**Background**

A consumer appliance brand wants a laser-guided robot vacuum with a self-emptying dock, made for it under contract. Its buyers live in flats with hard floors and short rugs, and want to touch dust a few times a year at most. Volume is 100,000 sets a year.

**Goals**

- Map and clean a flat unattended, also in the dark. Pass under furniture 110 mm clear of the floor and between legs 390 mm apart.
- Clean to within 10 mm of skirting boards. Cross 10 mm door sills. Travel at 0.25 m/s.
- At least 3 kPa of suction for 75 minutes per charge; full again within 8 hours.
- Carry 0.2 kg of dirt. The dock takes it over without help and stores at least 1 litre, closed.
- Seat itself on the dock when it arrives up to 7 mm off line.
- Withstand an hour's cleaning a day for four years.

**Constraints**

- Dock with parked robot: at most 530 x 400 mm of floor, 290 mm high. Robot and dock together: at most 6.5 kg.
- Dock supply: 230 V, 580 W. It must fit German and French sockets, of which some have no earth, up to 1.5 m away. Spare cord is stored on the dock.
- Indoor use, with dust, hair and knocks against furniture. IEC 60335-2-2 for the appliance, IEC 62133 for the battery, laser class 1.
- Factory cost: EUR 130 per set.
- The maker is a plastics moulder with an appliance assembly line. Its presses take no moulding longer than 400 mm, and final assembly is by hand.

## Design

**What the floor asks of the robot**

I allow 3.2 kg for the robot, or 31 N. With the battery forward, the centre of mass should lie about 12 mm ahead of the drive axle, so each wheel carries some 14 N and the caster about 3 N. The hard case is the 10 mm sill. A 70 mm tyre meets its edge 24.5 mm ahead of the axle, since √(35² − 25²) = 24.5. Climbing from standstill takes 14 N x 0.0245 m = 0.34 N m per wheel. That figure sizes the drive.

The cost aim points to small brushed can motors rather than brushless ones. A 365 motor gives 0.007 N m. Two gear stages of the size that fits the arm give 14:1, under 0.1 N m, which stalls at the sill. Three stages, 54/14, 52/14 and 46/12, give 54.9:1. At 75 % efficiency that is 0.29 N m rated, or 8 N at each tyre, and the driver allows 0.5 N m for short peaks. At 82 rpm the robot runs 0.3 m/s.

The gear case is also the suspension arm, 60 mm long, with the motor lying on the pivot. It drops 25 degrees, which is 25 mm at the wheel. A 16 N spring acts 27.8 mm above the pivot and presses the tyre down with 16 x 27.8 / 60 = 7.4 N. The robot's weight exceeds that, so on a flat floor the arm rests on its stop and the ride height is fixed.

**Fitting it under 110 mm**

A camera would save the turret, but it is blind in the dark. A spinning laser module needs a clear view above the lid. With the lid at 81 mm and the beam at 87, the turret ends at 99 mm. Furniture between those heights would wedge the robot, so the turret cap slides back 1 mm onto a switch.

In a 350 mm disc the order from the front is caster, battery, roller, bin, then laser and fan side by side. A bin drawn out at the tail would take the place of laser and fan, and the tail is also where the dock connects. So the bin lifts out at the top, under the lid.

The roller is 42 x 160 mm. Fixed to the chassis it would either miss hard floors or drag on rugs. I hang it in a frame pivoted 50 mm ahead, which starts 1.5 mm below the wheels and rises nearly 5 mm. A silicone bellows joins the frame to the bin well. The roller's 385 motor drives through 7.2:1. It shares its mounting face and its brass pinion with the wheel motors, so one pinion serves all three.

Hair winds toward the roller's ends, where a bare gap of 1 mm would let it into the bearings. So the drive case and the end cap each carry a collar that reaches 1.4 mm over the roller, 0.5 mm clear of it. The roller slides 6 mm sideways out of its drive, and the end cap's saddles stand far enough out for its collar to move along.

A side brush of 70 mm radius, 100 mm to the right of centre, sweeps dirt into the roller's path.

**Meeting the dock**

The robot backs in. I considered a port in its belly, but the flap there would carry the weight of the dirt and could open at every bump. With the port in the rear wall, a hanging rubber flap on the bin stays shut by itself, and one backward movement closes both the air path and the two charging contacts.

The ramp tilts the robot 5 degrees. Guides outside the tyres open 9 mm per side beyond the tyre and narrow to 1 mm. The wheels then settle behind two low chocks. With about 27 N on the wheels and a chock face 16 degrees to the horizontal, these hold 27 x tan 16° = 7 to 8 N, against about 4 N from contacts and nozzle lip. Climbing their 12 degree lead on the 5 degree ramp takes 27 x tan 17° = 8 N, and the wheels give 16 N.

In the tower the dirt goes into a 1.2 litre bag. A bagless box would be cheaper to run, but emptying it raises the dust that these buyers want to avoid. The bag lies on top, where it is changed, with blower, power supply and control board below. The 550 W blower leaves 30 W of the 580 W allowed. The supply delivers 30 W, so with its losses it can draw more. The control board must cut the charging current while the blower runs.

The blower can pull 16 kPa. The chamber's long walls are 2.8 mm thick and about 120 mm high. Held below and propped at the top by the lid's lip, they see 0.75 x 0.016 x 120² / 2.8² = 22 MPa; ABS yields at about 40. The lip props them only through its soft seal, and what that adds must be worked out before release.

**Making 100,000 sets**

At this volume nearly every shape is an injection moulding. Most of the robot is ABS. The dock's housings, which surround mains parts, are flame-retardant ABS. The bin is clear PC, so that its contents show. Gear cases are glass-filled nylon, because they hold the gear centres under load. Walls are mostly 2 to 2.5 mm, with 1 degree of draft and 0.6 on deep walls. Where steel shuts on steel the faces lean about 3.5 degrees. This lets most openings form without slides; the top cover needs three, for its vents and rear wall.

The dock's base would be 415 mm long in one piece, over the press limit. I split it into a 370 mm ramp and a foot under the tower, held by four screws. Flat seals and simple flaps are die-cut. The charging pads on the robot and the contacts on the dock are one brass stamping, four per set.

Bought complete are motors, fan, blower, ranging module, battery, power supply, filter, bag, bearings, switches and sensors.

**Leads, assembly and service**

Twenty-four plugs stand along the main board's edges. The harness runs under the deck, over the wheel springs, in a tray on each wheel housing. Wheel leads enter beside the arm's pivot, where they move least. Leads to the top cover are 150 mm longer than their run, so they can be plugged in while it is open.

Wheel arms, roller frame and laser unit are built aside. They go into the chassis with bin well, fan and board. The top cover is plugged in and screwed on from below, then come bumper, battery, caster and bottom cover. Roller, guard, brush, bin and lid follow.

The user lifts out the bin and unclips the guard to free the roller. Under the lid and the snap-on rear panel are the openings for removing the turret cap and changing the laser's belt. The battery lies behind the bottom cover's eight screws; the side brush comes off first. On the dock, spare cord winds round the foot over two cleats.

**Check against the brief**

- Height under furniture: met, 99 mm. Between legs: met, 350 mm; the side brush stays within that width.
- Parked floor space and height: met, about 475 x 350 mm and 255 mm. The larger tower uses up most of what is free, and must be measured against 530 and 290 mm.
- Mass: to be weighed. The estimate is 5.7 kg as modelled, which leaves 0.8 kg for the larger tower with its stiffer lid and chamber.
- Mapping in the dark: to be tested.
- Skirting: the brush ends 5 mm short of a wall that the body touches. The distance kept while driving adds to that; to be tested.
- Sills: missed with dusty tyres. Torque suffices, but from standstill the tyre needs a grip coefficient near 1 at the edge, and the belly, at 10 mm, has no clearance to spare. The body must ride higher by the tolerances of tyres and arms, for which the 11 mm left above the turret give room. The roller guard hangs lower, about 5 mm above the floor, and must slide up on its nose. Dusty tyres won't grip so well; they need deeper lugs that hook over the edge. Their depth and spacing are to be found by trial, and they may rumble on hard floors.
- Speed: met by calculation, 0.3 m/s.
- Suction: the fan is rated 3.5 kPa; losses to the roller are to be tested.
- Run time: 14.4 V x 5.2 Ah = 75 Wh. At about 50 W that gives 90 minutes; to be tested.
- Charging: 5.2 Ah at 1 A, plus the final taper, is about 6 hours; to be tested.
- Dirt: 0.2 kg fits if it is dense. Fluff fills the bin, roughly 0.35 litre, well before that. Storage: met, about 1.1 litres, which is the room that the chamber leaves the 1.2 litre bag. Touching dust only a few times a year: missed, since that is only about three full bins. At four changes a year each bin would have to last a month, too long with daily cleaning. The tower must grow into the 55 mm of depth and 35 mm of height still free, for a bag sized by dust trials, with a lid and chamber walls stiffened to bear 16 kPa over the larger spans; this adds weight. By depth and height the bag's room then grows, before tolerances and stiffer walls take their share, to at most 1.1 x 127/72 x 138/103 = 2.6 litres, or seven bins; the trials must show that each lasts 13 days.
- Unaided emptying: to be tested. Under full suction the 2.5 mm dock lid may bow about 2 mm, which its seal must follow.
- Docking off line: to be tested. The guides catch 9 mm, but they are only 3 mm high and must push the tyres sideways.
- Dust, hair and knocks: to be tested. The bumper yields 4 mm onto two switches. The collars round the roller's ends bar the straight way to its bearings; how much hair still creeps through their 0.5 mm gaps, trials must show.
- Four years' use: to be tested, and doubtful for the battery. It would give 1,460 x 50 / 75 = 970 full charges, where common 18650 cells are rated for 300 to 500. Its cells must be specified for that many, or the brand asked whether a pack may be replaced. Brushed motors are the next likely failure, and the price of the cost aim. I buy them for 4 x 365 = 1,460 hours, as the parts list asks, and have life tests prove it; any that fail give way to dearer brushless ones.
- Mains: 580 W is missed at full load until charging pauses for the blower. The rest is met, 230 V with a two-pin plug, double insulation and a 2 m cord that leaves over 1.5 m free. Spare cord storage: met, about 1.1 m in just over two runs round the foot.
- Standards and laser class: to be tested; the ranging module is bought as class 1.
- Moulding length: met, 370 mm at most. Hand assembly: met.
- Factory cost: not costed; the parts list must be priced against EUR 130 before release. Brushed motors, the shared pinion and stamping, and the openings formed without slides serve it.
- Volume: the moulded and stamped parts suit 100,000 sets a year.

The model that follows has neither the deeper lugs, the higher ride, the larger tower nor the charging pause yet. I hold back its release until all are in.

design.py (build123d, millimetres) builds the pieces and their assembly, and ends with product, the parts list, where each made piece names the folder of its shop programs. Its other words: bodies: what moves as one, the first standing still; joins: how the copies of a body hold; joints: a tree, each at 0 in the pose drawn; stops: copies that meet at the end of a range; couples: gears, screws, belts and cables; followers: pushed along until they touch; springs: their two ends; cables: drawn only; order: each copy with the way it comes from, and how far; show: about six seconds of the product at work; bends: pressed aside as the other moves; limbs: a latch, tab or flap that bends as part of its piece; yearly: how many are made in a year; spec: the ratings, loads, sizes and flows of such a product; drives: what moves each axis; tools: tool points with their payload. Part 1 of 5:

FILE: design.py
"""Laser-guided robot vacuum on its self-emptying dock. +x points to the tower; the robot's pieces count from the floor under its centre."""
import math
from functools import cache
from math import acos, asin, atan2, cos, degrees, hypot, pi, radians, sin, sqrt, tan

from build123d import *

# Mouldings and fastenings
WALL, THIN, RIB = 2.0, 1.6, 1.4
DRAFT, DEEP, SHUT = 1.0, 0.6, 3.5  # degrees: usual, on deep walls, and at edges where steel shuts on steel
CORNER, THIN_CORNER, ROOT = WALL / 2, THIN / 2, WALL / 4  # inside radius where two walls meet, and at the root of a boss or rib
GATE_ROOM = 0.7  # left free over a gate, for its vestige
PILOT, CLEAR, BOSS, HEAD_ROOM, PILOT_DEPTH = 2.3, 3.2, 6.2, 6.2, 9.5  # for 2.9 mm thread-forming screws
SMALL_PILOT, SMALL_CLEAR, SMALL_BOSS, SMALL_DEPTH = 1.75, 2.5, 4.6, 6.0  # for 2.2 mm thread-forming screws
GRIP, PIN_GRIP, FILLED_GRIP = 0.08, 0.05, 0.02  # interference in mouldings: usual, on thin pins, and on captive pins in filled nylon
BOND, SPOT_FACE = 0.1, 0.5  # play of a bonded seat; depth of the seat for a motor screw's head
LEAD_IN, WASHER, LARGE_WASHER = 0.3, (3.2, 7, 0.5), (3.2, 9, 0.8)  # chamfer where a pin or a bearing goes in; ISO 7089 and ISO 7093 M3
SIDES = (-1, 1)  # left, right

# Robot, outside
RADIUS, SIDE_WALL = 175, 2.2
BELLY, HEM, SHOULDER, RIM_TOP = 10, 14, 72, 83
WAIST_R, RIM_R, RIM_INNER_R = 174, 169, 166
BUMPER_END, BUMPER_GAP, BUMPER_TRAVEL = -2, 8, 4
STRIP_Z, STRIP_H, STRIP_END, STRIP_PROUD = 24, 10, -20, 1
WINDOW_Z, WINDOW_W, WINDOW_H, WINDOW_R = 48, 60, 19, 8
VENT_ANGLE, VENT_Z, VENT_D, VENT_PITCH, VENT_COLUMNS, VENT_ROWS = 66, 45, 2.6, 5, 15, 8
LID_R, LID_TOP, SEAM_X, SEAM_GAP = 160, 81, 104, 0.8
TRIM_R = (157.5, 165.2)
KEY_X, KEY_L, KEY_W, KEY_R, KEY_RING, KEY_TRAVEL, KEY_PLAY = -114, 32, 30, 12, 1.8, 0.25, 0.4
LAMP_AT, LAMP_D = (92, -118), 3
TURRET_X, TURRET_R, TURRET_RING_R, TURRET_TOP, TURRET_SLOT = 106, 37, 42, 99, (83, 91)
TURRET_GAP, TURRET_SEAM, TURRET_POST = 1.2, 3.5, (3.6, 4.6)  # round its ring; from its edge to the groove in its top; depth and width of its three posts
TURRET_TRAVEL, TURRET_SLEEVE, TURRET_SWITCH, TURRET_SPRING_X, TURRET_SPRING_Z, TURRET_SPRING_D = 1, 5, (157.5, 11), (149, 159), 66, 5  # it yields to a knock
TURRET_SIDE_PLAY = 0.3  # across the cap's slots, on top of the play at their ends
PORT_Z, PORT_W, PORT_H = 40, 32, 18  # emptying port
PAD_Y, PAD_Z, PAD_L, PAD_H, PAD_T, PAD_TAB = 42, 56, 28, 12, 0.4, (8, 4.5)  # charging pads
RECEIVER_Y, RECEIVER_Z, RECEIVER_D = 12, 63, 6  # docking receivers
WALL_SENSOR_X, WALL_SENSOR_Z = -22, 40

# Robot, frame
CORE_X, CORE_D = 2.5, 339  # chassis and the top cover's skirt
FLOOR, FLOOR_TOP, KERB_TOP = 16, 18, 26
DECK, DECK_TOP, LID_UNDER = 75, 77, 79
COVER_R, FLANGE_R, FLANGE_END = 171, 163, -55
RAKE_X, RAKE, CUP_LIFT = (40, 100), 3.5, 4  # the belly rises toward the tail, which goes up the ramp ahead of the wheels
POST_TOP = 62
BODY_POSTS = [(x, s * y) for x, y in ((-88, 79), (-43, 155), (28, 157), (150, 62)) for s in SIDES]
GUIDE_X, GUIDE_Y, CUP_D = -130, 78, 9  # two of the bottom cover's screw cups guide the bumper
COVER_SCREWS, TAIL_SCREWS = [[(x, s * y) for x, y in some for s in SIDES] for some in (((GUIDE_X, GUIDE_Y), (-54, 16), (56, 128)), ((157, 38),))]
PANEL_HOOKS, HOOK_W, HOOK_Z = [(110, 70, -1), (142, 42, 1)], 5, 71  # x, y on each side, and the way that the barb faces
HINGE_X, HINGE_Y, HINGE_Z, HINGE_W, HINGE_PIN, HINGE_NECK, LID_OPEN = 114.5, 94, 73.8, 18, 4, (13, 17.4), 98
HINGE_PAD_X = 86
KEEPER_X, KEEPER_W, KEEPER_T, KEEPER_Z, KEEPER_HOLES = (104, 111, 116.5), 33, 1, HINGE_Z + HINGE_PIN / 2 + 0.1, [(107.7, s * 12.5) for s in SIDES]
MAGNET_X, MAGNET_D, MAGNET_H = -146, 6, 1.5
BATTERY_X, BATTERY, BATTERY_LEAD = -88, (38, 135, 37), (-100, 40)
POCKET_TOP = 52
BOARD_X, BOARD_Y, BOARD_Z, BOARD_T, BOARD_CORNER = (-146, -48), 72, 55, 1.6, 14
PLUG_X, PLUG_Y = (BOARD_X[0] + 5, BOARD_X[1] - 5), BOARD_Y - 5  # the rows of plugs along the main board's edges
SOCKETS = {
    "left cliff": (-127, -PLUG_Y), "left drop": (-115, -PLUG_Y), "speaker": (-105, -PLUG_Y), "lamp": (-95, -PLUG_Y), "left receiver": (-84, -PLUG_Y), "pads": (-73, -PLUG_Y), "left wheel": (-59, -PLUG_Y),
    "right cliff": (-127, PLUG_Y), "side brush": (-118, PLUG_Y), "battery": (-106.5, PLUG_Y), "right drop": (-94.5, PLUG_Y), "wall": (-85, PLUG_Y), "right receiver": (-74, PLUG_Y), "right wheel": (-59, PLUG_Y),
    "roller": (PLUG_X[1], -50), "laser": (PLUG_X[1], -15), "turret": (PLUG_X[1], 2), "fan": (PLUG_X[1], 18), "bin": (PLUG_X[1], 50),
    "left bumper": (PLUG_X[0], -50), "left front cliff": (PLUG_X[0], -37), "front": (PLUG_X[0], -14), "right front cliff": (PLUG_X[0], 37), "right bumper": (PLUG_X[0], 50)}
CLIFFS, CLIFF = [(x, s * y) for x, y in ((-142, 46), (-89, 118)) for s in SIDES], (9, 18)
FRONT_SENSOR_X, FRONT_SENSOR_Y, FRONT_SENSOR_Z = -156, 16, 42
BUMP_SPRING_Y, BUMP_SPRING_Z, BUMP_SPRING_X, BUMP_SPRING_D = 28, 31, (-167, -145), 7
BUMP_SWITCH, BUMP_SWITCH_Z = (-139, 65), 28
SWITCH_PRESSED = 6.1  # of a microswitch's lever, from its holes
SPEAKER_AT, SPEAKER_Z = (88, -112), 24

# Wheel modules
TRACK, TYRE_D, TYRE_W, HUB_D, LUGS = 230, 70, 18, 59, 20
ARM, AXLE_Z, DROP = 60, TYRE_D / 2, 25
PIVOT_X, CASE_Y = -ARM, TRACK / 2 + TYRE_W / 2 + 1
WHEEL_STAGES = ((0.5, 14, 54), (0.6, 14, 52), (0.8, 12, 46))  # module, pinion, wheel
SHIFT, BACKLASH = 0.3, 0.12  # profile shift and backlash, in modules
CASE_R, CASE_DEPTH, SLEEVE_D, SLEEVE_L = (16, 21.7), 15.5, 31, 12
CASE_SCREWS = [(-13, 0), (25, 15), (25, -15), (83, 0)]
GEAR_PIN, PINION_L, PINION_BORE, PINION_Z = 2, 4.5, 2.28, 2.3  # the pinion is pressed on the knurled shaft until it is flush with its end
MOTOR_D, MOTOR_BOSS, MOTOR_SHAFT, MOTOR_HOLES = 27.7, 10, 2.3, 8  # face of a 365 or 385 motor
WHEEL_MOTOR_L = 32.6
WHEEL_BEARING, AXLE_FLATS, HUB_WEB = (8, 16, 5), 5.5, -9.2  # 688
AXLE_END = HUB_WEB + GATE_ROOM
PIVOT_PIN, BUSH_D, BUSH_L, BUSH_END = 4, 8, 4, 149.3
LEVER, LEVER_HEAD, PEG_D, PEG_END = 28.5, 3.5, 4, 1
WELL_X, BAY_X, WELL_Y, BAY_Y = (-79.5, 40), -40.5, (102, 147), 82
HOOD_X, HOOD_Y, HOOD_TOP = -33, 127.5, 74
HOUSING_SCREWS = [(-68, 76.5), (45.5, 110), (45.5, 139)]
SPRING_Y, SPRING_D, SPRING_POST_X, DROP_SWITCH_Y = 136.5, 7, 30, 123.5
TRAY_X, TRAY_L, TRAY_Y, TRAY_Z, TRAY_T, TRAY_PIN, TRAY_PINS = -13, 114, (127.8, 147), 69.3, 1.2, 2.4, [(s * 27, 143.3) for s in SIDES]  # carries the harness over the spring

# Caster
CASTER_X, TRAIL, CASTER_D, CASTER_W, FORK_D, FORK_TOP, STEM_D, STEM_TOP = -135, 6, 20, 14, 40, 24, 4, 43
FORK_GAP = 1  # between the bottom cover and the fork's skirt and flange, which tilt with the stem's play
FORK_FLANGE_Z = BELLY + WALL + FORK_GAP
SKID_Z, SKID_X = 2.5, (-1, 9)  # the fork's cheeks slope down to here, and lift the robot's nose onto a sill
BOARD_POSTS = [(CASTER_X, 0), (-122, -56), (-122, 56), (-56, -36), (-56, 36)]

# Roller
ROLLER_X, ROLLER_D, ROLLER_L, ROLLER_CORE, VANES, VANE_TWIST = -8, 42, 160, 22, 4, 24
ROLLER_REACH = 1.5  # vanes and squeegee reach so far below the wheels when the frame hangs on its stop; a floor lifts the frame, which bears on it with its weight
ROLLER_Z = ROLLER_D / 2 - ROLLER_REACH
FRAME_PIVOT_X, FRAME_ARM_Y, TRUNNION, TRUNNION_L, FLOAT = ROLLER_X - 50, (56, 59), 5, 6, 5.5
FRAME_SCREWS, NOSE_X, NOSE_Y = [(FRAME_PIVOT_X, s * 68.4) for s in SIDES], -45, 43  # their washers keep the trunnions in; the guard's sloping nose
TUNNEL_R, FRAME_HEM, FRAME_Y, FUNNEL_X, FUNNEL_Y, FUNNEL_TOP = 24, 6, (-83, 99.5), 16, 40, 43
OUTLET_Z, OUTLET = 34, (60, 12)
ROLLER_STAGES, DRIVE_ANGLE = ((0.5, 14, 72), (0.8, 20, 28)), 114
DRIVE_DEPTH, DRIVE_SCREWS, DRIVE_EARS = 14, [(0, 14.6), (0, -14.6), (49, 0)], [(9.8, 25.5), (9.8, -25.5)]
DRIVE_BEARING, CAP_BEARING, SQUARE = (12, 21, 5), (3, 7, 3), 7  # 6801, 683
END_CAP, END_CAP_Y, SADDLE_Y, LATCH_Y, GUARD_OPENING = 11.5, (81, 91.5), 89, 50, 35
HAIR_COLLAR, SQUARE_L = 2.4, 4.3  # reach of the collars that keep hair out of the roller's bearings; length of the roller's square, which slides out past one of them
BELLOWS_OUTSIDE = ((16.5, 1.7), (19, 1.7), (22.1, 7.6), (22.9, 7.6), (25.7, 2.3), (28.55, 2.3), (29.25, 5.2), (29.95, 5.2))  # x, and how far outside the outlet
BELLOWS_INSIDE = ((16.5, 0.9), (19.4, 0.9), (22.4, 6.5), (22.6, 6.5), (25.2, 1.5), (29.05, 1.5), (29.5, 3), (29.95, 4.4))

# Side brush
BRUSH_AT, BRUSH_R, BRUSH_ANGLE, BRUSH_Z, BRUSH_HUB, BRUSH_SQUARE, TUFT_D = (-108, 100), 70, 176, 7.4, 24, 6, 2.4
TUFT_DROOP, TUFT_ROOT, ARM_END, TUFT_LIFT = 9, 13, 22, 5.5  # degrees that the arms point down, so that a free tuft would reach 3 below the floor; degrees that the docked robot's tilt bends it up
BRUSH_EARS, BRUSH_EAR_R, BRUSH_EAR_Z = (-20, 215), 19.5, 26

# Bin and air ways
BIN_WELL_X, BIN_WELL_Y, BIN_STEP_X, BIN_STEP_Z = (-8, 66), (-81, 99), 26, 50.2
BIN_PLAY, INLET_GAP, SEAL_T, SEAL_GAP, DUCT_GAP, BIN_RIBS_Y = 0.5, 1.3, 3, 2, 2, (-42, 80)
EMPTY_Z, FAN_PORT_Y, FAN_PORT_Z = (22, 50), (45, 89), (22, 32)
FLAP_W, FLAP_PLAY = PORT_W + 2, 0.4  # the emptying flap, and its play in its recess
FLAP_HINGE_Z, FLAP_T, FILTER_X, FILTER_Y = 44, 1.5, (46.5, 55.5), (36, 94)
BIN_MAGNET, BIN_GATE, BARB_Y, BARB_W, BARB_Z, INLET_HINGE_Z = (2, 60), (44, 9), (-40, 58), 10, (71.7, 72.95), 43
FAN_AT, FAN_D, FAN_Z, FAN_INLET, FAN_EAR_R, FAN_EARS = (106, 68), 74, (35.5, 56), 30, 42, (-28, 75, -95)
DUCT_TOP = 34
MUFFLER = (66, 96, 126, 134)

# Laser unit
LASER_Z, LASER_BEARING, BELT_Z, BELT_D, PULLEYS, BELT_SPAN = 62, (20, 32, 7), 68.3, 2, (50, 12.5), 53.6  # 6804; belt 200 long
LASER_EAR_R, LASER_EARS, ROTOR_D, ROTOR_TOP, MODULE_Z, MODULE_R = 47, (35, 135, 225, 325), 60, 74, 77, 20
SEAT = 3  # straight length of the bearing's two seats; the rest is relieved
BEAM_Z, OPTICS_Y, INDEX_AT, INDEX_RIBS, ZERO_RIB = 87, 11, (TURRET_X + 20, 0), 15, 2

# Dock
TILT, CLIMB, ROLL_OUT = 5, 0.6, 400  # the docked robot's caster is on the floor, its wheels are on the ramp; it tilts by CLIMB more on the chocks
CHOCK_ANGLE, CHOCK_LEAD, CHOCK_W = 21, 12, 24
TYRE_GUIDE_X, TYRE_GUIDE_FLARE, TYRE_GUIDE, TYRE_PLAY = (-45, -12, 12), 8, 3, 1
DISH_Y, DISH_LOW = 101, (20, 7.5)  # between the wheels' tracks the ramp lies lower, under the robot's tail and roller
TOWER_X, TOWER_SEAM, TOWER_Y, TOWER_R, TOWER_Z, SHELL = (196, 296), 252, 120, (38, 36), (40, 255), 2.5
SHADOW_GAP = 0.6  # at the tower's seam
PANEL_Z, PANEL_END, PANEL_R = (46, 137), 236, 12
BLOCK_X, BLOCK_Y, BLOCK_Z, STEP_Y, STEP_Z = 176, 74, (68, 134), 60, 49
BAR_Z, BAR, ICON_Z, ICON_D = 234, (22, 3), 209, 13
RAMP_FRONT, RAMP_Y, RAMP_R, RAMP_NOSE, RAMP_JOG, GROUND = -118, (177, 140), 50, 4, (134, 164), 0.3
RAMP_WALL, RIM_X, RIM_W, RIM_H = 3, (-72, -40, 112), 4, 2.5
TREAD_X, TREAD_PITCH, TREADS, TREAD_Y, TREAD_H = -84, 13, 6, (108, 152), 0.8
GRIP_AT, GRIP_D = (-98, 100), 22
GROOVE_X, GROOVE_Z, SPOOL_X, SPOOL_Y, SPOOL_TOP = 163, (7, 32), (200, 287), 109, 36.8
CLEAT_X, CLEAT, CLEAT_STEM = 172, (26, 19), 6.6
CORD_Z = sum(GROOVE_Z) / 2
INLET_Y = -73
FOOT_SCREWS, FOOT_POST_TOP = [(178, y) for y in (-58, -20, 20, 58)], 22
FEET = [(x, s * y) for x, y in ((-20, 145), (110, 122), (268, 70)) for s in SIDES]
SHELL_SCREWS, SHELL_BOSS_X = [(s * 106, z) for z in (78, 160, 243.5) for s in SIDES], 220
BASE_SCREWS, BASE_LUG = [(s * 13, 47) for s in SIDES], (36, 52)  # two more go through a lug on the foot, and tie the tower to it
BLOWER_AT, BLOWER_D, BLOWER_MOTOR_D, BLOWER_Z, BLOWER_NECK, MOUNT_T, FELT_D = (244, 58), 76, 62, (11, 128), 50, 4, 54
CHAMBER_X, CHAMBER_Y, CHAMBER_Z, CHAMBER_WALL = (207, 291), 99.5, (132, TOWER_Z[1] - SHELL), 2.8  # its flat walls bear 16 kPa
LID_SEAL_T, LID_SQUEEZE, LID_MAGNET, LID_TAB = 4, 1.1, (203.6, 0), 30
PILLARS = [(215, 92), (276, 90), (278, 0)]
RISER_X, RISER_D, RISER_TOP, SPIGOT, SPIGOT_X = 232, 36, 136, (34, 22), 181
INLET_FACE, INLET_TOP, MOUTH_Z, MOUTH_D, FIN_Y, COLLAR = 252, 243, 224, 28, 24, (54, 44)  # the bag is filled near its top
WALL_RIB, FLOOR_RIB, FELT_POSTS, FELT_POST_D = 3, 8, [(0, -14), (0, 14), (-12, 0), (12, 0)], 3.4  # air passes all round the bag
SHROUD_R, SHROUD_TOP, SHROUD_MOUTH_Y, SHROUD_NOTCH_X, SHROUD_SEAL_T = 37.5, 84, 67, 260, 4  # keeps the blower's exhaust off the boards
SUPPLY_AT, SUPPLY_Z = (243, -60), 15
CONTROL_AT, CONTROL_Z, CONTROL, CONTROL_HOLES = (243, -60), 49, (72, 60), (63, 50)
MAINS_PITCH = 7.92  # of the mains plugs
CONTROL_SOCKETS = {"mains": (-13, -24), "supply in": (3, -24), "blower": (21, -12), "supply out": (14, 25), "contacts": (-16, 25), "beacon": (-7, 25), "light": (3, 25)}
LIGHT_X, LIGHT_Z, LIGHT, LIGHT_HOLES = 203.2, 221, (44, 42), 17
CARRIER_END, CONTACT_PRESSED, CARRIER_TRAVEL, CONTACT_SPRING_D = 192, 3, 3, 7
CONTACT_PEG_D, CONTACT_PEG_L, CONTACT_PEG_TAPER = CONTACT_SPRING_D - 1.4, 5, 15  # a pointed cross, which finds the spring's front end as the panel goes on
NOZZLE_PRESSED = 1.2
EXHAUST_Y, EXHAUST_Z, EXHAUST_FOAM_T = (19, 71), (35, 90), 7
PLUG_AT = (330, 115)

# Units as sold, from their data sheets
ROLLER_MOTOR_D = 27.7  # can diameter
ROLLER_MOTOR_FLATS = []  # thickness over the can's flats; none if it is round
ROLLER_MOTOR_BODY = 37.8  # length of the can and its end cap
ROLLER_MOTOR_CAP = 5.5  # length of the end cap
ROLLER_MOTOR_TABS = 5  # length of the terminals behind it
ROLLER_MOTOR_SHAFT = 2.3  # shaft diameter, knurled at its end
ROLLER_MOTOR_SHAFT_L = 12.5  # shaft's end from the front
ROLLER_MOTOR_BOSS = 10  # boss round the shaft, diameter
ROLLER_MOTOR_BOSS_H = 2  # boss height
ROLLER_MOTOR_SCREWS = [-8, 8]  # threads in the front from the middle, along x; none if it is clamped
ROLLER_MOTOR_THREAD = 2.5  # their thread
ROLLER_MOTOR_VENTS = []  # cooling windows in the can, height; none if closed
LASER_MOTOR_D = 24.4  # can diameter
LASER_MOTOR_FLATS = []  # thickness over the can's flats; none if it is round
LASER_MOTOR_BODY = 12.3  # length of the can and its end cap
LASER_MOTOR_CAP = 2.5  # length of the end cap
LASER_MOTOR_TABS = 2.5  # length of the terminals behind it
LASER_MOTOR_SHAFT = 2  # shaft diameter, round
LASER_MOTOR_SHAFT_L = 8  # shaft's end from the front
LASER_MOTOR_BOSS = 6  # boss round the shaft, diameter
LASER_MOTOR_BOSS_H = 1.2  # boss height
LASER_MOTOR_SCREWS = [-8.5, 8.5]  # threads in the front from the middle, along x; none if it is clamped
LASER_MOTOR_THREAD = 2  # their thread
LASER_MOTOR_VENTS = []  # cooling windows in the can, height; none if closed
SWITCH_HX = -5.4  # lever's hinge along x
SWITCH_HY = 5.3  # lever's hinge above the mounting holes
SWITCH_REACH = 10.8  # lever's length from its hinge
SWITCH_LIFT = 12.5  # lever's slope at rest
SWITCH_WIDE = 3.2  # lever width
SWITCH_ROLLER = 0  # roller diameter, 0 for a plain lever
SWITCH_RISE = 0  # roller's axis above the lever
SWITCH_L = 12.8  # case length
SWITCH_H = 6.5  # case height
SWITCH_T = 5.8  # case thickness
SWITCH_BELOW = 1.5  # mounting holes above the case's foot
SWITCH_PITCH = 6.5  # between the mounting holes
SWITCH_HOLE = 2  # mounting hole
SWITCH_PX = -1.5  # plunger from the middle, along x
SWITCH_PD = 1.6  # plunger diameter
SWITCH_TX = [-5.08, 0, 5.08]  # terminals along x
SWITCH_TERM_W = 1.2  # terminal width
SWITCH_TERM_L = 3.5  # terminal length
SWITCH_TERM_T = 0.5  # terminal thickness
SWITCH_EYE = 0  # hole in the terminal, 0 for none
TACT_W = 6  # body, both ways
TACT_H = 9.5  # height of the button's top over the board
TACT_HB = 3.5  # height of the body over the board
TACT_BUTTON = 3.5  # button diameter
TACT_RIM = 9.5  # height of the button's round part; below H if a square head for a cap stands on it
TACT_SQ = 0.0  # side of the square head, 0 if none
TACT_PX = 8  # terminals apart along x, middle of hole or pad
TACT_PY = 4.5  # terminals apart along y
TACT_LEG = 0.7  # terminal width
TACT_PIN = 0  # terminal length below the board's top, 0 for surface mount
TACT_SPAN = 9  # width over the terminals
SPEAKER_D = 28  # outside diameter
SPEAKER_H = 5  # depth over all
SPEAKER_RIM = 2  # width of the gasket on the rim
SPEAKER_RIM_H = 0.6  # gasket thickness
SPEAKER_TRAY = 2.6  # basket depth, rim to floor
SPEAKER_FLOOR = 22  # diameter of the basket's floor
SPEAKER_CUP = 13.5  # magnet cup diameter
SPEAKER_VENT = 2.2  # vents in the floor
SUPPLY_L = 76.2  # board length
SUPPLY_W = 50.8  # board width
SUPPLY_H = 25  # height above the board's underside
SUPPLY_PX = 69.9  # between screw holes along the board
SUPPLY_PY = 44.5  # between screw holes across
SUPPLY_HOLE = 3.2  # screw hole
MAINS_D = 38.5  # largest diameter
MAINS_NOSE = 36.8  # diameter of the part that enters the socket
MAINS_DEEP = 17.5  # how far it enters the socket's recess
MAINS_PIN = 4.8  # pin diameter
MAINS_PIN_L = 19  # pin length
MAINS_APART = 19  # pins, centre to centre
MAINS_EARTH_Y = 10  # hole for a French socket's earth pin, from the middle
MAINS_SLOT = 7.5  # width of the two channels for the socket's earth clips
MAINS_FLOOR = 7  # floor of those channels, from the middle; CEE 7/17 has them deep enough to take a French earth pin too
MAINS_STRIPS = 0  # earth contact strips
MAINS_BODY = 38  # length of the body behind its face
MAINS_GRIP = [22, 15]  # width and thickness at the cord's end
MAINS_SLEEVE = 24  # length of the bend relief
MAINS_RINGS = 5  # ribs of the bend relief
MAINS_SCREW = 0  # recess of the screw in the face, 0 if moulded
MAINS_CORD = 6.4  # cord diameter (rewireable: the hole for it)
MAINS_SHOWN = 60  # length of cord drawn; make it longer to lay the cord
RELIEF_HOLE = 12  # panel hole, diameter
RELIEF_FLATS = 10.8  # panel hole, across its two flats
RELIEF_PANEL = 2.4  # thickest panel; the thinnest is 0.8
RELIEF_HEAD = 15  # head, largest width
RELIEF_HEAD_T = 6.4  # head stands out from the panel
RELIEF_LENGTH = 16  # length in all
RELIEF_CORD_W = 6.4  # cord width
RELIEF_CORD_H = 5.6  # height of the passage when the halves are closed: they squeeze the cord's sheath

# Places that follow from the sizes
SWITCH_HINGE, SUPPLY_HOLES, LASER_MOTOR_HOLES, CORD_D = (SWITCH_HX, SWITCH_HY), (SUPPLY_PY, SUPPLY_PX), LASER_MOTOR_SCREWS[1], MAINS_CORD
DOCKED = Pos(CASTER_X + TRAIL, 0, CASTER_D / 2) * Rot(0, -TILT, 0) * Pos(-CASTER_X - TRAIL, 0, -CASTER_D / 2)
FRONT, SIDE = Plane.YZ, Plane.XZ  # heights on FRONT are x, heights on SIDE are -y
WHEEL_SPANS = [m * (a + b) / 2 for m, a, b in WHEEL_STAGES]
GEAR_X = (WHEEL_SPANS[0], WHEEL_SPANS[0] + WHEEL_SPANS[1])
ROLLER_SPANS = [m * (a + b) / 2 for m, a, b in ROLLER_STAGES]
DRIVE_X = (ROLLER_SPANS[1], sum(ROLLER_SPANS))  # middle gear, motor
LEAN, LOW_ROOF = tan(radians(DEEP)), AXLE_Z + CASE_R[1]
PEG_SWING, PEG_RISE = LEVER * sin(radians(DROP / 2)), LEVER * cos(radians(DROP / 2))
DROP_SWITCH_X = PIVOT_X + PEG_SWING + PEG_D / 2 + SWITCH_PRESSED
LASER_MOTOR_AT = (TURRET_X, -BELT_SPAN)
SWITCH_RESTS = SWITCH_PRESSED + 0.9  # of a microswitch's free lever from its holes, at the middle of its case
PAD_ANGLE, PAD_SEAT_R = degrees(asin(PAD_Y / WAIST_R)), WAIST_R - 0.1
BACKING_X = TOWER_X[0] + WALL  # the front shell's wall behind the dark panel


# Outlines are functions of an inset, so that walls and draft follow from one sketch.
def polar(radius, angle, centre=(0, 0)):
    return centre[0] + radius * cos(radians(angle)), centre[1] + radius * sin(radians(angle))


def disc(diameter, at=(0, 0)):
    return lambda inset: Wire.make_circle(diameter / 2 - inset, Plane((*at, 0)))


def rounded(*corners):
    """A polygon through corners (x, y, radius)."""
    area = sum(a[0] * b[1] - a[1] * b[0] for a, b in zip(corners, corners[1:] + corners[:1]))
    corners = corners if area > 0 else corners[::-1]

    def wire(inset):
        turns = []
        for before, (x, y, radius), after in zip(corners[-1:] + corners[:-1], corners, corners[1:] + corners[:1]):
            corner = Vector(x, y)
            come, go = (corner - Vector(*before[:2])).normalized(), (Vector(*after[:2]) - corner).normalized()
            turn = atan2(come.cross(go).Z, come.dot(go))
            inward, hand = Vector(-come.Y - go.Y, come.X + go.X).normalized(), 1 if turn > 0 else -1
            corner += inward * (inset / cos(turn / 2))
            radius = max(radius - hand * inset, 0.2) if radius else 0
            reach = radius * tan(abs(turn) / 2)
            turns.append((corner - come * reach, corner + inward * (hand * radius * (1 / cos(turn / 2) - 1)), corner + go * reach))
        return chain(turns)
    return wire


def around(*circles):
    """A belt round circles (x, y, radius), given anticlockwise."""
    def wire(inset):
        normals = [atan2(b[1] - a[1], b[0] - a[0]) - acos((a[2] - b[2]) / hypot(b[0] - a[0], b[1] - a[1])) for a, b in zip(circles, circles[1:] + circles[:1])]
        turns = []
        for (x, y, radius), start, end in zip(circles, normals[-1:] + normals[:-1], normals):
            sweep = (end - start) % (2 * pi)
            turns.append([Vector(*polar(radius - inset, degrees(start + sweep * part), (x, y))) for part in (0, 0.5, 1)])
        return chain(turns)
    return wire


def chain(turns):
    """Arcs (start, middle, end) and the lines between them."""
    edges = []
    for (start, middle, end), following in zip(turns, turns[1:] + turns[:1]):
        if (end - start).length > 1e-6:
            edges.append(Edge.make_three_point_arc(start, middle, end))
        edges.append(Edge.make_line(end, following[0]))
    return Wire(edges)


def rect(x0, x1, y0, y1, radius=0):
    return rounded((x0, y0, radius), (x1, y0, radius), (x1, y1, radius), (x0, y1, radius))


def box_at(at, length, width, radius=0):
    return rect(at[0] - length / 2, at[0] + length / 2, at[1] - width / 2, at[1] + width / 2, radius)


def slot(a, b, width):
    return around((*a, width / 2), (*b, width / 2))


def stadium(at, length, width):
    return slot((at[0] - (length - width) / 2, at[1]), (at[0] + (length - width) / 2, at[1]), width)


def oval(at, length, width):
    """A stadium whose long sides are crowned, so that it leaves a mould sideways too."""
    end, crown = (length - width) / 2 + 0.2, (*at, width / 2)
    return around((at[0] + end, at[1], width / 2 - 0.2), crown, (at[0] - end, at[1], width / 2 - 0.2), crown)


def drafted(outline, z0, z1, draft=DRAFT, inset=0, on=Plane.XY, corner=0):
    """The outline, true at z0 and drawn in by the draft toward z1, where its edge has the corner's radius."""
    first = outline(inset).moved(Pos(0, 0, z0))
    if draft:
        body = Solid.make_loft([first, outline(inset + abs(z1 - z0) * tan(radians(draft))).moved(Pos(0, 0, z1))], ruled=True)
    else:
        body = Solid.extrude(Face(first), (0, 0, z1 - z0))
    if corner:
        body = body.fillet(corner, body.faces().sort_by(Axis.Z, reverse=z1 > z0)[0].edges())
    return body.moved(on.location)


def rooted(body, foot, corner=CORNER):
    """A wall or boss that meets its floor with a radius, on a sole that sinks into that floor."""
    below, above = body.faces().sort_by(Axis.Z)[0], body.faces().sort_by(Axis.Z)[-1]
    root, way = (below, -1) if abs(below.center().Z - foot) < 0.01 else (above, 1)
    whole = body.fuse(Solid.extrude(Face(root.outer_wire().offset_2d(corner + 0.2)), (0, 0, way * corner / 2)))
    sole = whole.faces().filter_by_position(Axis.Z, foot - 0.01, foot + 0.01).sort_by(SortBy.AREA)[-1]
    return whole.fillet(corner, sole.inner_wires().edges())


def crowned(outline, parting, height):
    """The outline, true at the parting and drawn in above and below it."""
    return drafted(outline, parting, parting + height) + drafted(outline, parting, parting - height)


def pad(outlines, z0, z1, draft=DRAFT, inset=0, on=Plane.XY, mode=Mode.ADD, corner=0):
    add([drafted(outline, z0, z1, draft, inset, on, corner) for outline in (outlines if isinstance(outlines, list) else [outlines])], mode=mode)


def pocket(outlines, z0, z1, draft=DRAFT, inset=0, on=Plane.XY, corner=0):
    pad(outlines, z0, z1, draft, inset, on, Mode.SUBTRACT, corner)


def trim(outline, z0, z1, draft=0, inset=0, on=Plane.XY):
    pad(outline, z0, z1, draft, inset, on, Mode.INTERSECT)


def holes(places, diameter, z0, z1, draft=0, on=Plane.XY):
    pocket([disc(diameter, at) for at in places], z0, z1, draft, on=on)


def pilots(places, diameter, mouth, floor, on=Plane.XY):
    """Tapered holes for thread-forming screws, true half way along the screw's grip."""
    holes(places, diameter + 0.1, mouth, floor, 0.8, on)


def lead_ins(places, diameter, mouth, way):
    """Chamfers at the mouths of holes that run up (way 1) or down from there."""
    holes(places, diameter + 2 * LEAD_IN, mouth, mouth + way * (LEAD_IN + 0.1), 45)


def posts(places, diameter, tip, root, draft=DRAFT, on=Plane.XY):
    """Round posts that have the diameter at their tip."""
    pad([disc(diameter, at) for at in places], tip, root, -draft, on=on)


def fence(outline, top, foot, thickness=WALL, draft=DEEP, corner=0):
    """A closed wall that has the outline as its outside at the top, and thickens toward its foot, where it has the corner's radius on both sides."""
    outside = drafted(outline, top, foot, -draft)
    return (rooted(outside, foot, corner) if corner else outside) - drafted(outline, top, foot, draft, thickness, corner=corner)


def lathed(*profile, at=(0, 0)):
    """A body of revolution about z through (r, z) or (r, z, fillet)."""
    section = Face(rounded(*[(*point, 0)[:3] for point in profile])(0)).moved(SIDE.location)
    return Solid.revolve(section, 360, Axis.Z).moved(Pos(*at, 0) * Rot(0, 0, 97))


def ring(inner, outer, z0, z1, at=(0, 0)):
    return lathed((inner / 2, z0), (outer / 2, z0), (outer / 2, z1), (inner / 2, z1), at=at)


def bosses(places, diameter, tip, floor, draft=DRAFT):
    """Round posts that have the diameter at their tip, and meet their floor with a radius."""
    foot = diameter / 2 + (tip - floor) * tan(radians(draft))
    sole = foot + ROOT + 0.1
    add([lathed((0, floor - ROOT), (sole, floor - ROOT), (sole, floor), (foot, floor, ROOT), (diameter / 2, tip), (0, tip), at=at) for at in places])


def screw_pillars(places, top, under, floor_top):
    """Screw bosses on a floor, cored from below where they are tall."""
    bosses(places, BOSS, top, floor_top)
    pilots(places, PILOT, top, max(top - PILOT_DEPTH, under + THIN))
    if top - under > PILOT_DEPTH + 5:
        holes(places, 3.2, top - PILOT_DEPTH - THIN, under, -DRAFT)


def screw_towers(places, top, under):
    """Hollow posts in whose top a screw sits, driven from below."""
    bosses(places, HEAD_ROOM + 2 * RIB, top, under + WALL, DEEP)
    holes(places, HEAD_ROOM, top - WALL, under, -DEEP)
    holes(places, CLEAR, top, top - WALL)


def teeth(module, count, shift=0, gap_first=False):
    """An involute spur gear of 20 degrees, with a tooth or a gap on +x."""
    pitch_r, angle = module * count / 2, radians(20)
    base_r, root_r, tip_r = pitch_r * cos(angle), pitch_r - module * (1.25 - shift), pitch_r + module * (1 + shift)
    involute = lambda radius: tan(acos(base_r / radius)) - acos(base_r / radius)
    half = lambda radius: degrees((pi / 2 + 2 * shift * tan(angle) - BACKLASH) / count + involute(pitch_r) - involute(max(radius, base_r)))
    start_r = max(base_r, root_r)
    flank = (start_r, (start_r + tip_r) / 2, tip_r)

    def wire(inset):
        turns = []
        for middle in ((k + gap_first / 2) * 360 / count for k in range(count)):
            foot = [[Vector(*polar(root_r, middle + way * half(start_r)))] * 3 for way in (-1, 1)]
            rise, fall = ([Vector(*polar(radius, middle + way * half(radius))) for radius in flank[::-way]] for way in (-1, 1))
            turns += [foot[0], rise, fall, foot[1]] if base_r > root_r else [rise, fall]
        return chain(turns)
    return wire


def docked(x, y, z):
    """A point of the robot, in the product's frame."""
    return tuple((DOCKED * Pos(x, y, z)).position)


def heading(x, y, z):
    """A direction of the robot, in the product's frame."""
    return tuple(Vector(x, y, z).normalized().rotate(Axis.Y, -TILT))


def wheel_place(side):
    """The gear case's inner face: x along the arm, z outward."""
    return Pos(PIVOT_X, side * CASE_Y, AXLE_Z) * Rot(-90 * side, 0, 0)


def pad_place(side):
    """The seat of a charging pad: x along the wall, z outward."""
    return Plane((*polar(PAD_SEAT_R, side * PAD_ANGLE), PAD_Z), x_dir=(*polar(1, side * PAD_ANGLE + 90), 0), z_dir=(*polar(1, side * PAD_ANGLE), 0))


def grid(centre, pitches):
    return [(centre[0] + i * pitches[0] / 2, centre[1] + j * pitches[1] / 2) for i in SIDES for j in SIDES]


DRIVE_PLACE = Pos(ROLLER_X, FRAME_Y[0], ROLLER_Z) * Rot(90, 0, 0) * Rot(0, 0, DRIVE_ANGLE)  # x toward the motor, z outward
ROLLER_PLACE = Pos(ROLLER_X, 0, ROLLER_Z) * Rot(90, 0, 0) * Rot(0, 0, DRIVE_ANGLE)  # z toward the drive
LIGHT_PLACE = Plane((LIGHT_X + BOARD_T, 0, LIGHT_Z), x_dir=(0, -1, 0), z_dir=(-1, 0, 0)).location
DRIVE_BOSSES = [((DRIVE_PLACE * Pos(*ear)).position.X, (DRIVE_PLACE * Pos(*ear)).position.Z) for ear in DRIVE_EARS]
LASER_POSTS = [polar(LASER_EAR_R, angle, (TURRET_X, 0)) for angle in LASER_EARS]
FAN_POSTS = [polar(FAN_EAR_R, angle, FAN_AT) for angle in FAN_EARS]
BRUSH_POSTS = [polar(BRUSH_EAR_R, angle, BRUSH_AT) for angle in BRUSH_EARS]
MODULE_POSTS = [polar(MODULE_R, angle) for angle in (0, 120, 240)]
VENTS = [(polar(RADIUS, VENT_ANGLE)[0] + (i - (VENT_COLUMNS - 1) / 2) * VENT_PITCH, VENT_Z + (j - (rows - 1) / 2) * VENT_PITCH) for i in range(VENT_COLUMNS) for rows in [VENT_ROWS - 1 + i % 2] for j in range(rows)]
KEEPER_SCREWS = [(x, s * HINGE_Y + y) for s in SIDES for x, y in KEEPER_HOLES]
SENSOR_POSTS = [(FRONT_SENSOR_X, s * FRONT_SENSOR_Y) for s in SIDES]
SUPPLY_POSTS, CONTROL_POSTS = grid(SUPPLY_AT, SUPPLY_HOLES), grid(CONTROL_AT, CONTROL_HOLES)
NOZZLE_Z, CONTACT_Z = docked(RADIUS, 0, PORT_Z)[2], docked(RIM_R, 0, PAD_Z)[2]
CONTACT_X, CONTACT_Y = docked(*(pad_place(1).location * Pos(0, -PAD_H / 2, PAD_T)).position)[:2]

CORE = disc(CORE_D, (CORE_X, 0))
KEY = box_at((KEY_X, 0), KEY_L, KEY_W, KEY_R)
BIN_WELL = rect(*BIN_WELL_X, *BIN_WELL_Y, 6)
BIN_SUMP = rect(BIN_STEP_X, BIN_WELL_X[1], *BIN_WELL_Y, 6)
FAN_DUCT = rounded((BIN_WELL_X[1], FAN_PORT_Y[0] - 4, 0), (FAN_AT[0] + 26, FAN_PORT_Y[0] - 4, 24), (FAN_AT[0] + 26, FAN_PORT_Y[1] + 5, 24), (BIN_WELL_X[1], FAN_PORT_Y[1] + 5, 0))
TOWER = rounded(*[(x, s * (TOWER_Y - lean), r) for s in SIDES for x, lean, r in ((TOWER_X[0], 1, TOWER_R[0]), (TOWER_SEAM, 0, 0), (TOWER_X[1], 0.8, TOWER_R[1]))[::-s]])
CHAMBER = rect(*CHAMBER_X, -CHAMBER_Y, CHAMBER_Y, 8)
SPOOL = rect(*SPOOL_X, -SPOOL_Y, SPOOL_Y, 28)
SHROUD_X, SHROUD_Y = (BLOWER_AT[0] - SHROUD_R, SPOOL_X[1] - 0.5), (BLOWER_AT[1] - SHROUD_R, BLOWER_AT[1] + SHROUD_R)
SHROUD = rounded((SHROUD_X[0], SHROUD_Y[0], 30), (SHROUD_X[1], SHROUD_Y[0], 3.5), (SHROUD_X[1], SHROUD_MOUTH_Y, 3.5), (PILLARS[1][0] + 0.6, PILLARS[1][1] + 0.6, 3.5), (BLOWER_AT[0], SHROUD_Y[1] + 1, 40),
                 (PILLARS[0][0] - 0.6, PILLARS[0][1] + 0.6, 3.5), (SHROUD_X[0], BLOWER_AT[1] + 12, 30))  # it runs through two of the pillars


def wheel_well(side):
    return rounded(*[(x, side * y, r) for x, y, r in ((WELL_X[0], BAY_Y, 4), (BAY_X, BAY_Y, 4), (BAY_X, WELL_Y[0], 1), (WELL_X[1], WELL_Y[0], 4), (WELL_X[1], WELL_Y[1], 4), (WELL_X[0], WELL_Y[1], 5))])


# The robot's shell
SKIN = ((RADIUS, HEM), (WAIST_R, SHOULDER + 5, 9), (RIM_R, RIM_TOP - 0.2, 2), (RIM_INNER_R, RIM_TOP))
LINING = ((RIM_R - 0.5, LID_UNDER + 0.5), (WAIST_R - SIDE_WALL, SHOULDER + 4, 6), (RADIUS - SIDE_WALL, HEM + 1.85))


@cache
def strip_body():
    with BuildPart() as strip:
        low, high, face = STRIP_Z - STRIP_H / 2, STRIP_Z + STRIP_H / 2, RADIUS + STRIP_PROUD
        add(lathed((WAIST_R, low - 1), (face - 1, low - 1), (face, low + 1, 1), (face, high - 1, 1), (face - 1, high + 1), (WAIST_R, high + 1)))
        trim(slot((-2 * RADIUS, STRIP_Z), (STRIP_END - STRIP_H / 2, STRIP_Z), STRIP_H), -200, 200, on=SIDE)
    return strip.part


def make_rub_strip():
    return strip_body()


def flange_relief():
    """The bumper's flange ends where it would lose its draft"""
    return drafted(disc(2 * LINING[2][0]), HEM - 1, LINING[2][1], 0) & drafted(rect(FLANGE_END, 50, -200, 200), 0, 50, 0)


def make_bumper():
    with BuildPart() as bumper:
        add(lathed((RADIUS, HEM + 1), *SKIN[1:], (RIM_INNER_R - 0.2, LID_UNDER + 0.8), *LINING, (FLANGE_R, HEM + 1.5), (FLANGE_R, HEM - 0.2), (RADIUS - SIDE_WALL, HEM + 0.15)))
        add(flange_relief(), mode=Mode.SUBTRACT)
        trim(rect(-200, BUMPER_END, -200, 200), 0, 100)
        # tongues that slide on two of the bottom cover's screw cups
        pad([box_at((s * GUIDE_Y, HEM + 0.65), 16, 1.6) for s in SIDES], -149, GUIDE_X + 8, 0.55, on=FRONT)
        pocket([slot((GUIDE_X - BUMPER_TRAVEL, s * GUIDE_Y), (GUIDE_X, s * GUIDE_Y), CUP_D + 0.4) for s in SIDES], HEM - 1, FLOOR, 0)
        # spring seats and switch fingers
        seats = [(s * BUMP_SPRING_Y, BUMP_SPRING_Z) for s in SIDES]
        for across, rib, tip, root in ((BUMP_SPRING_D + 1, 1.3, BUMP_SPRING_X[0], -172), (BUMP_SPRING_D - 1.6, 1.1, BUMP_SPRING_X[0] + 5, BUMP_SPRING_X[0])):
            pad([box_at(at, *size) for at in seats for size in ((across, rib), (rib, across))], tip, root, -DRAFT, on=FRONT)
        finger = BUMP_SWITCH[0] - SWITCH_PRESSED - BUMPER_TRAVEL
        pad([box_at((s * (BUMP_SWITCH[1] + 5), BUMP_SWITCH_Z + SWITCH_T / 2), 2.6, 5) for s in SIDES], finger, -159.3, -DEEP, on=FRONT)
        add(strip_body(), mode=Mode.SUBTRACT)
        pocket(box_at((0, WINDOW_Z), WINDOW_W + 2, WINDOW_H + 2, WINDOW_R + 1), -RADIUS - 1, -RIM_R + 2, 20, on=FRONT)
        pocket(stadium((WALL_SENSOR_X, WALL_SENSOR_Z), 13, 8), -RADIUS - 1, -RIM_R, 0, on=SIDE)  # wall sensor's eye
    return bumper.part


def make_front_window():
    with BuildPart() as window:
        (top_r, top_z, _), (low_r, low_z) = LINING[1:]
        add(lathed((low_r, low_z), (top_r, top_z), (top_r - 1.5, top_z), (low_r - 1.5, low_z)))
        trim(box_at((0, WINDOW_Z), WINDOW_W + 2, WINDOW_H + 2, WINDOW_R), -160, -RADIUS, DRAFT, on=FRONT)
    return window.part


@cache
def top_cover_body():
    with BuildPart() as body:
        add(lathed((0, HEM), *SKIN, (RIM_INNER_R - 0.4, DECK_TOP), (0, DECK_TOP)))
        trim(rect(BUMPER_END + BUMPER_GAP, 200, -200, 200), HEM, RIM_TOP + 1, DEEP)
        skirt = CORE_D / 2
        add(lathed((0, KERB_TOP), (skirt, KERB_TOP), (skirt - 0.9, DECK), (skirt - 2, DECK_TOP), (0, DECK_TOP), at=(CORE_X, 0)))
    return body.part


def chassis_room():
    """Below the skirt, round the chassis' kerb."""
    return drafted(CORE, KERB_TOP, HEM - 1, -SHUT, -0.4)


@cache
def top_cover_room():
    with BuildPart() as room:
        add(lathed((0, HEM - 1), (RADIUS - SIDE_WALL, HEM - 1), LINING[1], (RIM_R, LID_UNDER), (RIM_R - 1, LID_UNDER), (RIM_R - 1.2, DECK), (0, DECK)))
        trim(rect(BUMPER_END + BUMPER_GAP + SIDE_WALL, 200, -200, 200), HEM - 1, RIM_TOP, DEEP)
        lining = CORE_D / 2 - WALL
        add(lathed((0, KERB_TOP), (lining, KERB_TOP), (lining - (DECK - KERB_TOP) * tan(radians(DRAFT)), DECK, CORNER), (0, DECK), at=(CORE_X, 0)))
        add(chassis_room())
    return room.part


def keeper_corners(y=0):
    front, shoulder, rear = KEEPER_X
    return [(x, y + s * half, 1) for s in SIDES for x, half in ((front, KEEPER_W / 2), (shoulder, KEEPER_W / 2), (rear, HINGE_W / 2 + 2.5))[::-s]]


def hinge_slots():
    return [drafted(rect(HINGE_PAD_X, HINGE_X + 5, s * HINGE_Y - HINGE_W / 2 - 0.3, s * HINGE_Y + HINGE_W / 2 + 0.3), HINGE_Z - HINGE_PIN, DECK_TOP, -SHUT) for s in SIDES]


def skirt_notches():
    """For the front sensor, the bumper's springs and fingers and the wall sensor, each with the height of its top"""
    notches = [(0, 2 * BUMP_SPRING_Y - 18, WINDOW_Z + 9)] + [(s * y, width, BUMP_SPRING_Z + 6) for s in SIDES for y, width in ((BUMP_SPRING_Y, 12), (BUMP_SWITCH[1] + 5, 9))]
    outlines = [(rect(-RADIUS, -146, y - width / 2, y + width / 2), top) for y, width, top in notches] + [(box_at((WALL_SENSOR_X, RIM_INNER_R), 15, 14), WALL_SENSOR_Z + 5)]
    return [(drafted(outline, HEM, top, SHUT, (HEM - KERB_TOP) * tan(radians(SHUT))), top) for outline, top in outlines]


def make_top_cover():
    keepers = [rounded(*keeper_corners(s * HINGE_Y)) for s in SIDES]
    sleeves = [box_at((x - way, s * y), 2.2, HOOK_W + 0.5) for x, y, way in PANEL_HOOKS for s in SIDES]
    with BuildPart() as cover:
        add(top_cover_body())
        add(top_cover_room(), mode=Mode.SUBTRACT)
        # under the deck: screw bosses, sleeves for the rear panel's hooks, the magnet's seat and the hinges' bearings
        posts(BODY_POSTS, BOSS, POST_TOP, DECK)
        pad(sleeves, HOOK_Z, DECK, -DRAFT, -RIB)
        pad(keepers, DECK, DECK - 1, 0, -THIN)
        posts(KEEPER_SCREWS, SMALL_BOSS, KEEPER_Z - SMALL_DEPTH - 1.2, DECK)
        posts([(MAGNET_X, 0)], MAGNET_D + 3, DECK - 1, DECK)
        pad([box_at((HINGE_X, s * HINGE_Y), HINGE_PIN + 4, HINGE_W + 9, 1) for s in SIDES], DECK, HINGE_Z - HINGE_PIN)
        pilots(BODY_POSTS, PILOT, POST_TOP, DECK - 0.5)
        pocket(sleeves, DECK_TOP, HOOK_Z, -DEEP, 0.06)
        pocket(keepers, KEEPER_Z, DECK_TOP, 0, -0.2)
        pilots(KEEPER_SCREWS, SMALL_PILOT, KEEPER_Z, KEEPER_Z - SMALL_DEPTH - 0.1)
        holes([(MAGNET_X, 0)], MAGNET_D, DECK_TOP, DECK_TOP - MAGNET_H)
        add(hinge_slots(), mode=Mode.SUBTRACT)
        for s in SIDES:
            pocket(slot((HINGE_X, HINGE_Z), (HINGE_X, DECK_TOP + 3), HINGE_PIN + 0.2), -s * HINGE_Y - HINGE_W / 2 - 3, -s * HINGE_Y + HINGE_W / 2 + 3, 0, on=SIDE)
        # openings in the deck
        pocket([disc(2 * (TURRET_RING_R + TURRET_GAP), (TURRET_X, 0)), disc(LAMP_D + 0.1, LAMP_AT)], DECK, DECK_TOP, 0)
        hatches = [slot(polar(TURRET_RING_R - 2, angle, (TURRET_X, 0)), ear, 10.5) for angle, ear in zip(LASER_EARS, LASER_POSTS)] + [box_at((TURRET_X + 6, 4 - BELT_SPAN), 13, 25, 2), box_at((TURRET_X + TURRET_RING_R + 3, 5), 14, 20, 2)]
        pocket(hatches, DECK, DECK_TOP, 0)  # the turret cap comes off and the belt is changed through these
        pocket(KEY, DECK, DECK_TOP, 0, KEY_RING)
        pocket(BIN_WELL, DECK, DECK_TOP, 0, WALL)
        add([notch for notch, _ in skirt_notches()], mode=Mode.SUBTRACT)
        # rear wall: emptying port, receivers and pads
        pocket([oval((0, PORT_Z), PORT_W, PORT_H)] + [disc(RECEIVER_D, (s * RECEIVER_Y, RECEIVER_Z)) for s in SIDES], RIM_R, RADIUS + 1, 0, on=FRONT)
        pocket([box_at((s * (PAD_Y - 0.5), PAD_Z + k * (PAD_H / 2 + 0.3)), PAD_TAB[0] + 1.6, 1.4) for s in SIDES for k in SIDES], 162, RADIUS, 0, on=FRONT)
        for s in SIDES:
            pocket(stadium((0, 0), PAD_L + 1, PAD_H + 2.6), 0, 2, -20, on=pad_place(s))
            holes(VENTS, VENT_D, s * 125, s * RADIUS, on=SIDE)  # cored straight across the robot, not radially
    return cover.part

def make_top_trim():
    with BuildPart() as trim_ring:
        add(lathed((TRIM_R[0], DECK_TOP), (TRIM_R[1], DECK_TOP), (TRIM_R[1], LID_UNDER - 0.4), (LID_R + 0.5, LID_UNDER), (TRIM_R[0] + 0.1, LID_UNDER)))
        pocket(box_at((-LID_R, 0), 20, 30), DECK_TOP + 1, LID_UNDER, -45)  # a fingernail gets under the lid here
    return trim_ring.part


def top_disc():
    """The glossy disc that lid and rear panel are cut from."""
    add(lathed((0, LID_UNDER), (LID_R, LID_UNDER), (LID_R - 0.1, LID_TOP, 0.8), (0, LID_TOP)))
    holes([(TURRET_X, 0)], 2 * (TURRET_RING_R + TURRET_GAP), LID_UNDER, LID_TOP)


def make_lid():
    with BuildPart() as lid:
        top_disc()
        edge = SEAM_X - SEAM_GAP / 2
        trim(rounded((-200, LID_UNDER, 0), (edge - 1.5, LID_UNDER, 0), (edge, LID_TOP - 0.4, 0), (edge, LID_TOP, 0), (-200, LID_TOP, 0)), -200, 200, on=SIDE)
        pocket(KEY, LID_UNDER, LID_TOP, 0, -0.4)
        holes([LAMP_AT], LAMP_D + 0.6, LID_UNDER, LID_TOP)
        # the magnet's seat, and kerbs that locate the hinges
        add(ring(MAGNET_D, MAGNET_D + 2.4, LID_UNDER - MAGNET_H, LID_UNDER, (MAGNET_X, 0)))
        pad([box_at((HINGE_PAD_X + 4, s * HINGE_Y + k * (HINGE_W / 2 + 0.7)), 8, 1.2) for s in SIDES for k in SIDES], LID_UNDER, LID_UNDER - 1.2, 0)
    return lid.part


def make_rear_panel():
    with BuildPart() as panel:
        top_disc()
        trim(rect(SEAM_X + SEAM_GAP / 2, 200, -200, 200), 0, 100)
        # snap hooks that let go when the panel is prised up, and studs that stand on the deck
        for x, y, way in PANEL_HOOKS:
            hook = rounded(*[(x + way * out, z, 0) for out, z in ((-1.3, LID_UNDER), (0, LID_UNDER), (0, HOOK_Z), (0.55, HOOK_Z - 0.55), (0.55, HOOK_Z - 0.8), (-0.3, HOOK_Z - 2.4), (-1.1, HOOK_Z - 2.4))])
            for s in SIDES:
                pad(hook, s * y - HOOK_W / 2, s * y + HOOK_W / 2, 0, on=SIDE)
                posts([(x - way * 5, s * y)], 1.6, DECK_TOP, LID_UNDER)
    return panel.part


def make_lid_hinge():  # gooseneck that lifts the lid over the rear panel; its leg meets the keeper when the lid is open
    inner, outer = HINGE_NECK
    under, tip = LID_UNDER - HINGE_Z, HINGE_PAD_X - HINGE_X
    neck = rounded((tip, under, 0), (-inner, under, 0), (-inner, -inner, inner - 0.4), (-0.34, -inner, 0), (-1.9, 0, 0), (1.9, 0, 0), (5, -outer, 2), (-outer, -outer, outer - 0.5), (-outer, 0.5, 0), (tip, under - 1.5, 0))
    with BuildPart() as hinge:
        add(crowned(neck, 0, HINGE_W / 2))
        for s in SIDES:
            pad(disc(HINGE_PIN + 0.1), 0, s * (HINGE_W / 2 + 2.7), 0.55)
    return hinge.part


def make_hinge_keeper():  # holds the hinge's pin down, and is the open lid's stop
    with BuildPart() as keeper:
        pad(rounded(*keeper_corners()), 0, KEEPER_T, 0)
        holes(KEEPER_HOLES, SMALL_CLEAR, 0, KEEPER_T)
    return keeper.part


def make_key_ring():
    with BuildPart() as light_ring:
        pad(KEY, DECK_TOP, LID_TOP)
        pocket(KEY, LID_TOP, DECK_TOP, -DRAFT, KEY_RING)
    return light_ring.part


def make_key():
    flange = DECK - KEY_PLAY
    with BuildPart() as key:
        pad(KEY, flange, LID_TOP - 0.5, DEEP, KEY_RING + 0.2)
        pad(KEY, LID_TOP - 0.5, LID_TOP, 45, KEY_RING + 0.26)
        pad(KEY, flange - 1.5, flange, 0, 0.5)  # flange under the deck
        pocket(KEY, flange - 1.5, LID_TOP - THIN, DRAFT, KEY_RING + 0.2 + THIN, corner=ROOT)
        foot = BOARD_Z + BOARD_T + TACT_H
        pad([box_at((KEY_X, 0), *size) for size in ((6, 1.2), (1.2, 6))], foot, LID_TOP - THIN, -0.55)  # cross stem
    return key.part


def turret_notches():
    return [drafted(outline, top, LASER_Z + WALL, -SHUT) for outline, top in ((rect(-17, 17, -45, -30), BELT_Z + 3), (rect(-45, -30, -17, 17), DECK + 0.2))]


def make_turret_cap():
    (low, high), (deep, wide) = TURRET_SLOT, TURRET_POST
    base, seam, inner = LASER_Z + WALL, TURRET_R - TURRET_SEAM, TURRET_R - deep
    with BuildPart() as cap:
        add(lathed((TURRET_RING_R - WALL + 0.2, base), (TURRET_RING_R + 0.2, base), (TURRET_RING_R - 0.1, LID_TOP + 0.4, 0.8), (TURRET_R + 1.2, low), (TURRET_R + 0.4, low), (TURRET_R + 0.4, LID_TOP), (TURRET_RING_R - WALL - 0.1, LID_UNDER + 0.6)))
        add(lathed((TURRET_R - WALL, high), (TURRET_R, high), (TURRET_R - 0.2, TURRET_TOP, 2.2), (seam + 0.4, TURRET_TOP), (seam, TURRET_TOP - 0.4), (seam - 0.4, TURRET_TOP), (0, TURRET_TOP), (0, TURRET_TOP - WALL), (TURRET_R - WALL - 0.15, TURRET_TOP - WALL, 0.8)))
        cage = lathed((inner + 0.2, DECK + 1), (TURRET_RING_R - 1.5, DECK + 1), (TURRET_RING_R - 1.5, LID_TOP - 0.5), (TURRET_R + 0.4, low - 0.5), (TURRET_R + 0.4, low), (TURRET_R, high), (TURRET_R - 1, high), (TURRET_R - 1, TURRET_TOP - WALL), (inner, TURRET_TOP - WALL))
        with PolarLocations(0, 3, 60):
            add(cage & drafted(rect(0, 50, -wide / 2, wide / 2), high, DECK, DEEP).fuse(drafted(rect(0, 50, -wide / 2, wide / 2), high, TURRET_TOP, -DEEP)))
        # slotted ears that slide on the laser base's sleeves, the spring's seat and peg, the switch's finger, and notches for the belt and the bin well
        ears = [polar(LASER_EAR_R, angle) for angle in LASER_EARS]
        pad([slot(polar(TURRET_RING_R + 3.3, angle), (x - TURRET_TRAVEL / 2, y), 9.5) for angle, (x, y) in zip(LASER_EARS, ears)], base, base + WALL, 0)
        pocket([slot((x - TURRET_TRAVEL + TURRET_SIDE_PLAY / 2, y), (x - TURRET_SIDE_PLAY / 2, y), TURRET_SLEEVE + 0.1 + TURRET_SIDE_PLAY) for x, y in ears], base, base + WALL, 0)
        seat, finger = TURRET_SPRING_X[0] - TURRET_X, TURRET_SWITCH[0] - SWITCH_RESTS - TURRET_X
        pad([rect(TURRET_RING_R - 1, seat, -3, 3), rect(TURRET_RING_R - 2.5, finger, TURRET_SWITCH[1] - 1, TURRET_SWITCH[1] + 1)], base, base + SWITCH_T, DEEP)
        pad(box_at((seat + 1, 0), 3, 1.2), base, base + 3.8, DEEP)
        add(turret_notches(), mode=Mode.SUBTRACT)
    return cap.part


def make_turret_spring():
    return ring(TURRET_SPRING_D - 0.8, TURRET_SPRING_D, 0, TURRET_SPRING_X[1] - TURRET_SPRING_X[0] - 0.1)


def make_contact_plate():
    width, length = PAD_TAB
    with BuildPart() as plate:
        pad(stadium((0, 0), PAD_L, PAD_H - 4 * PAD_T), 0, PAD_T, 0)
        pad(rounded(*[(s * y, z, r) for s in SIDES for y, z, r in ((PAD_H / 2 + PAD_T, -length, 0), (PAD_H / 2 + PAD_T, PAD_T, 2 * PAD_T))[::s]]), -width / 2, width / 2, 0, on=FRONT)
        pocket(rounded(*[(s * y, z, r) for s in SIDES for y, z, r in ((PAD_H / 2, -length, 0), (PAD_H / 2, 0, PAD_T))[::s]]), -width / 2, width / 2, 0, on=FRONT)
    return plate.part
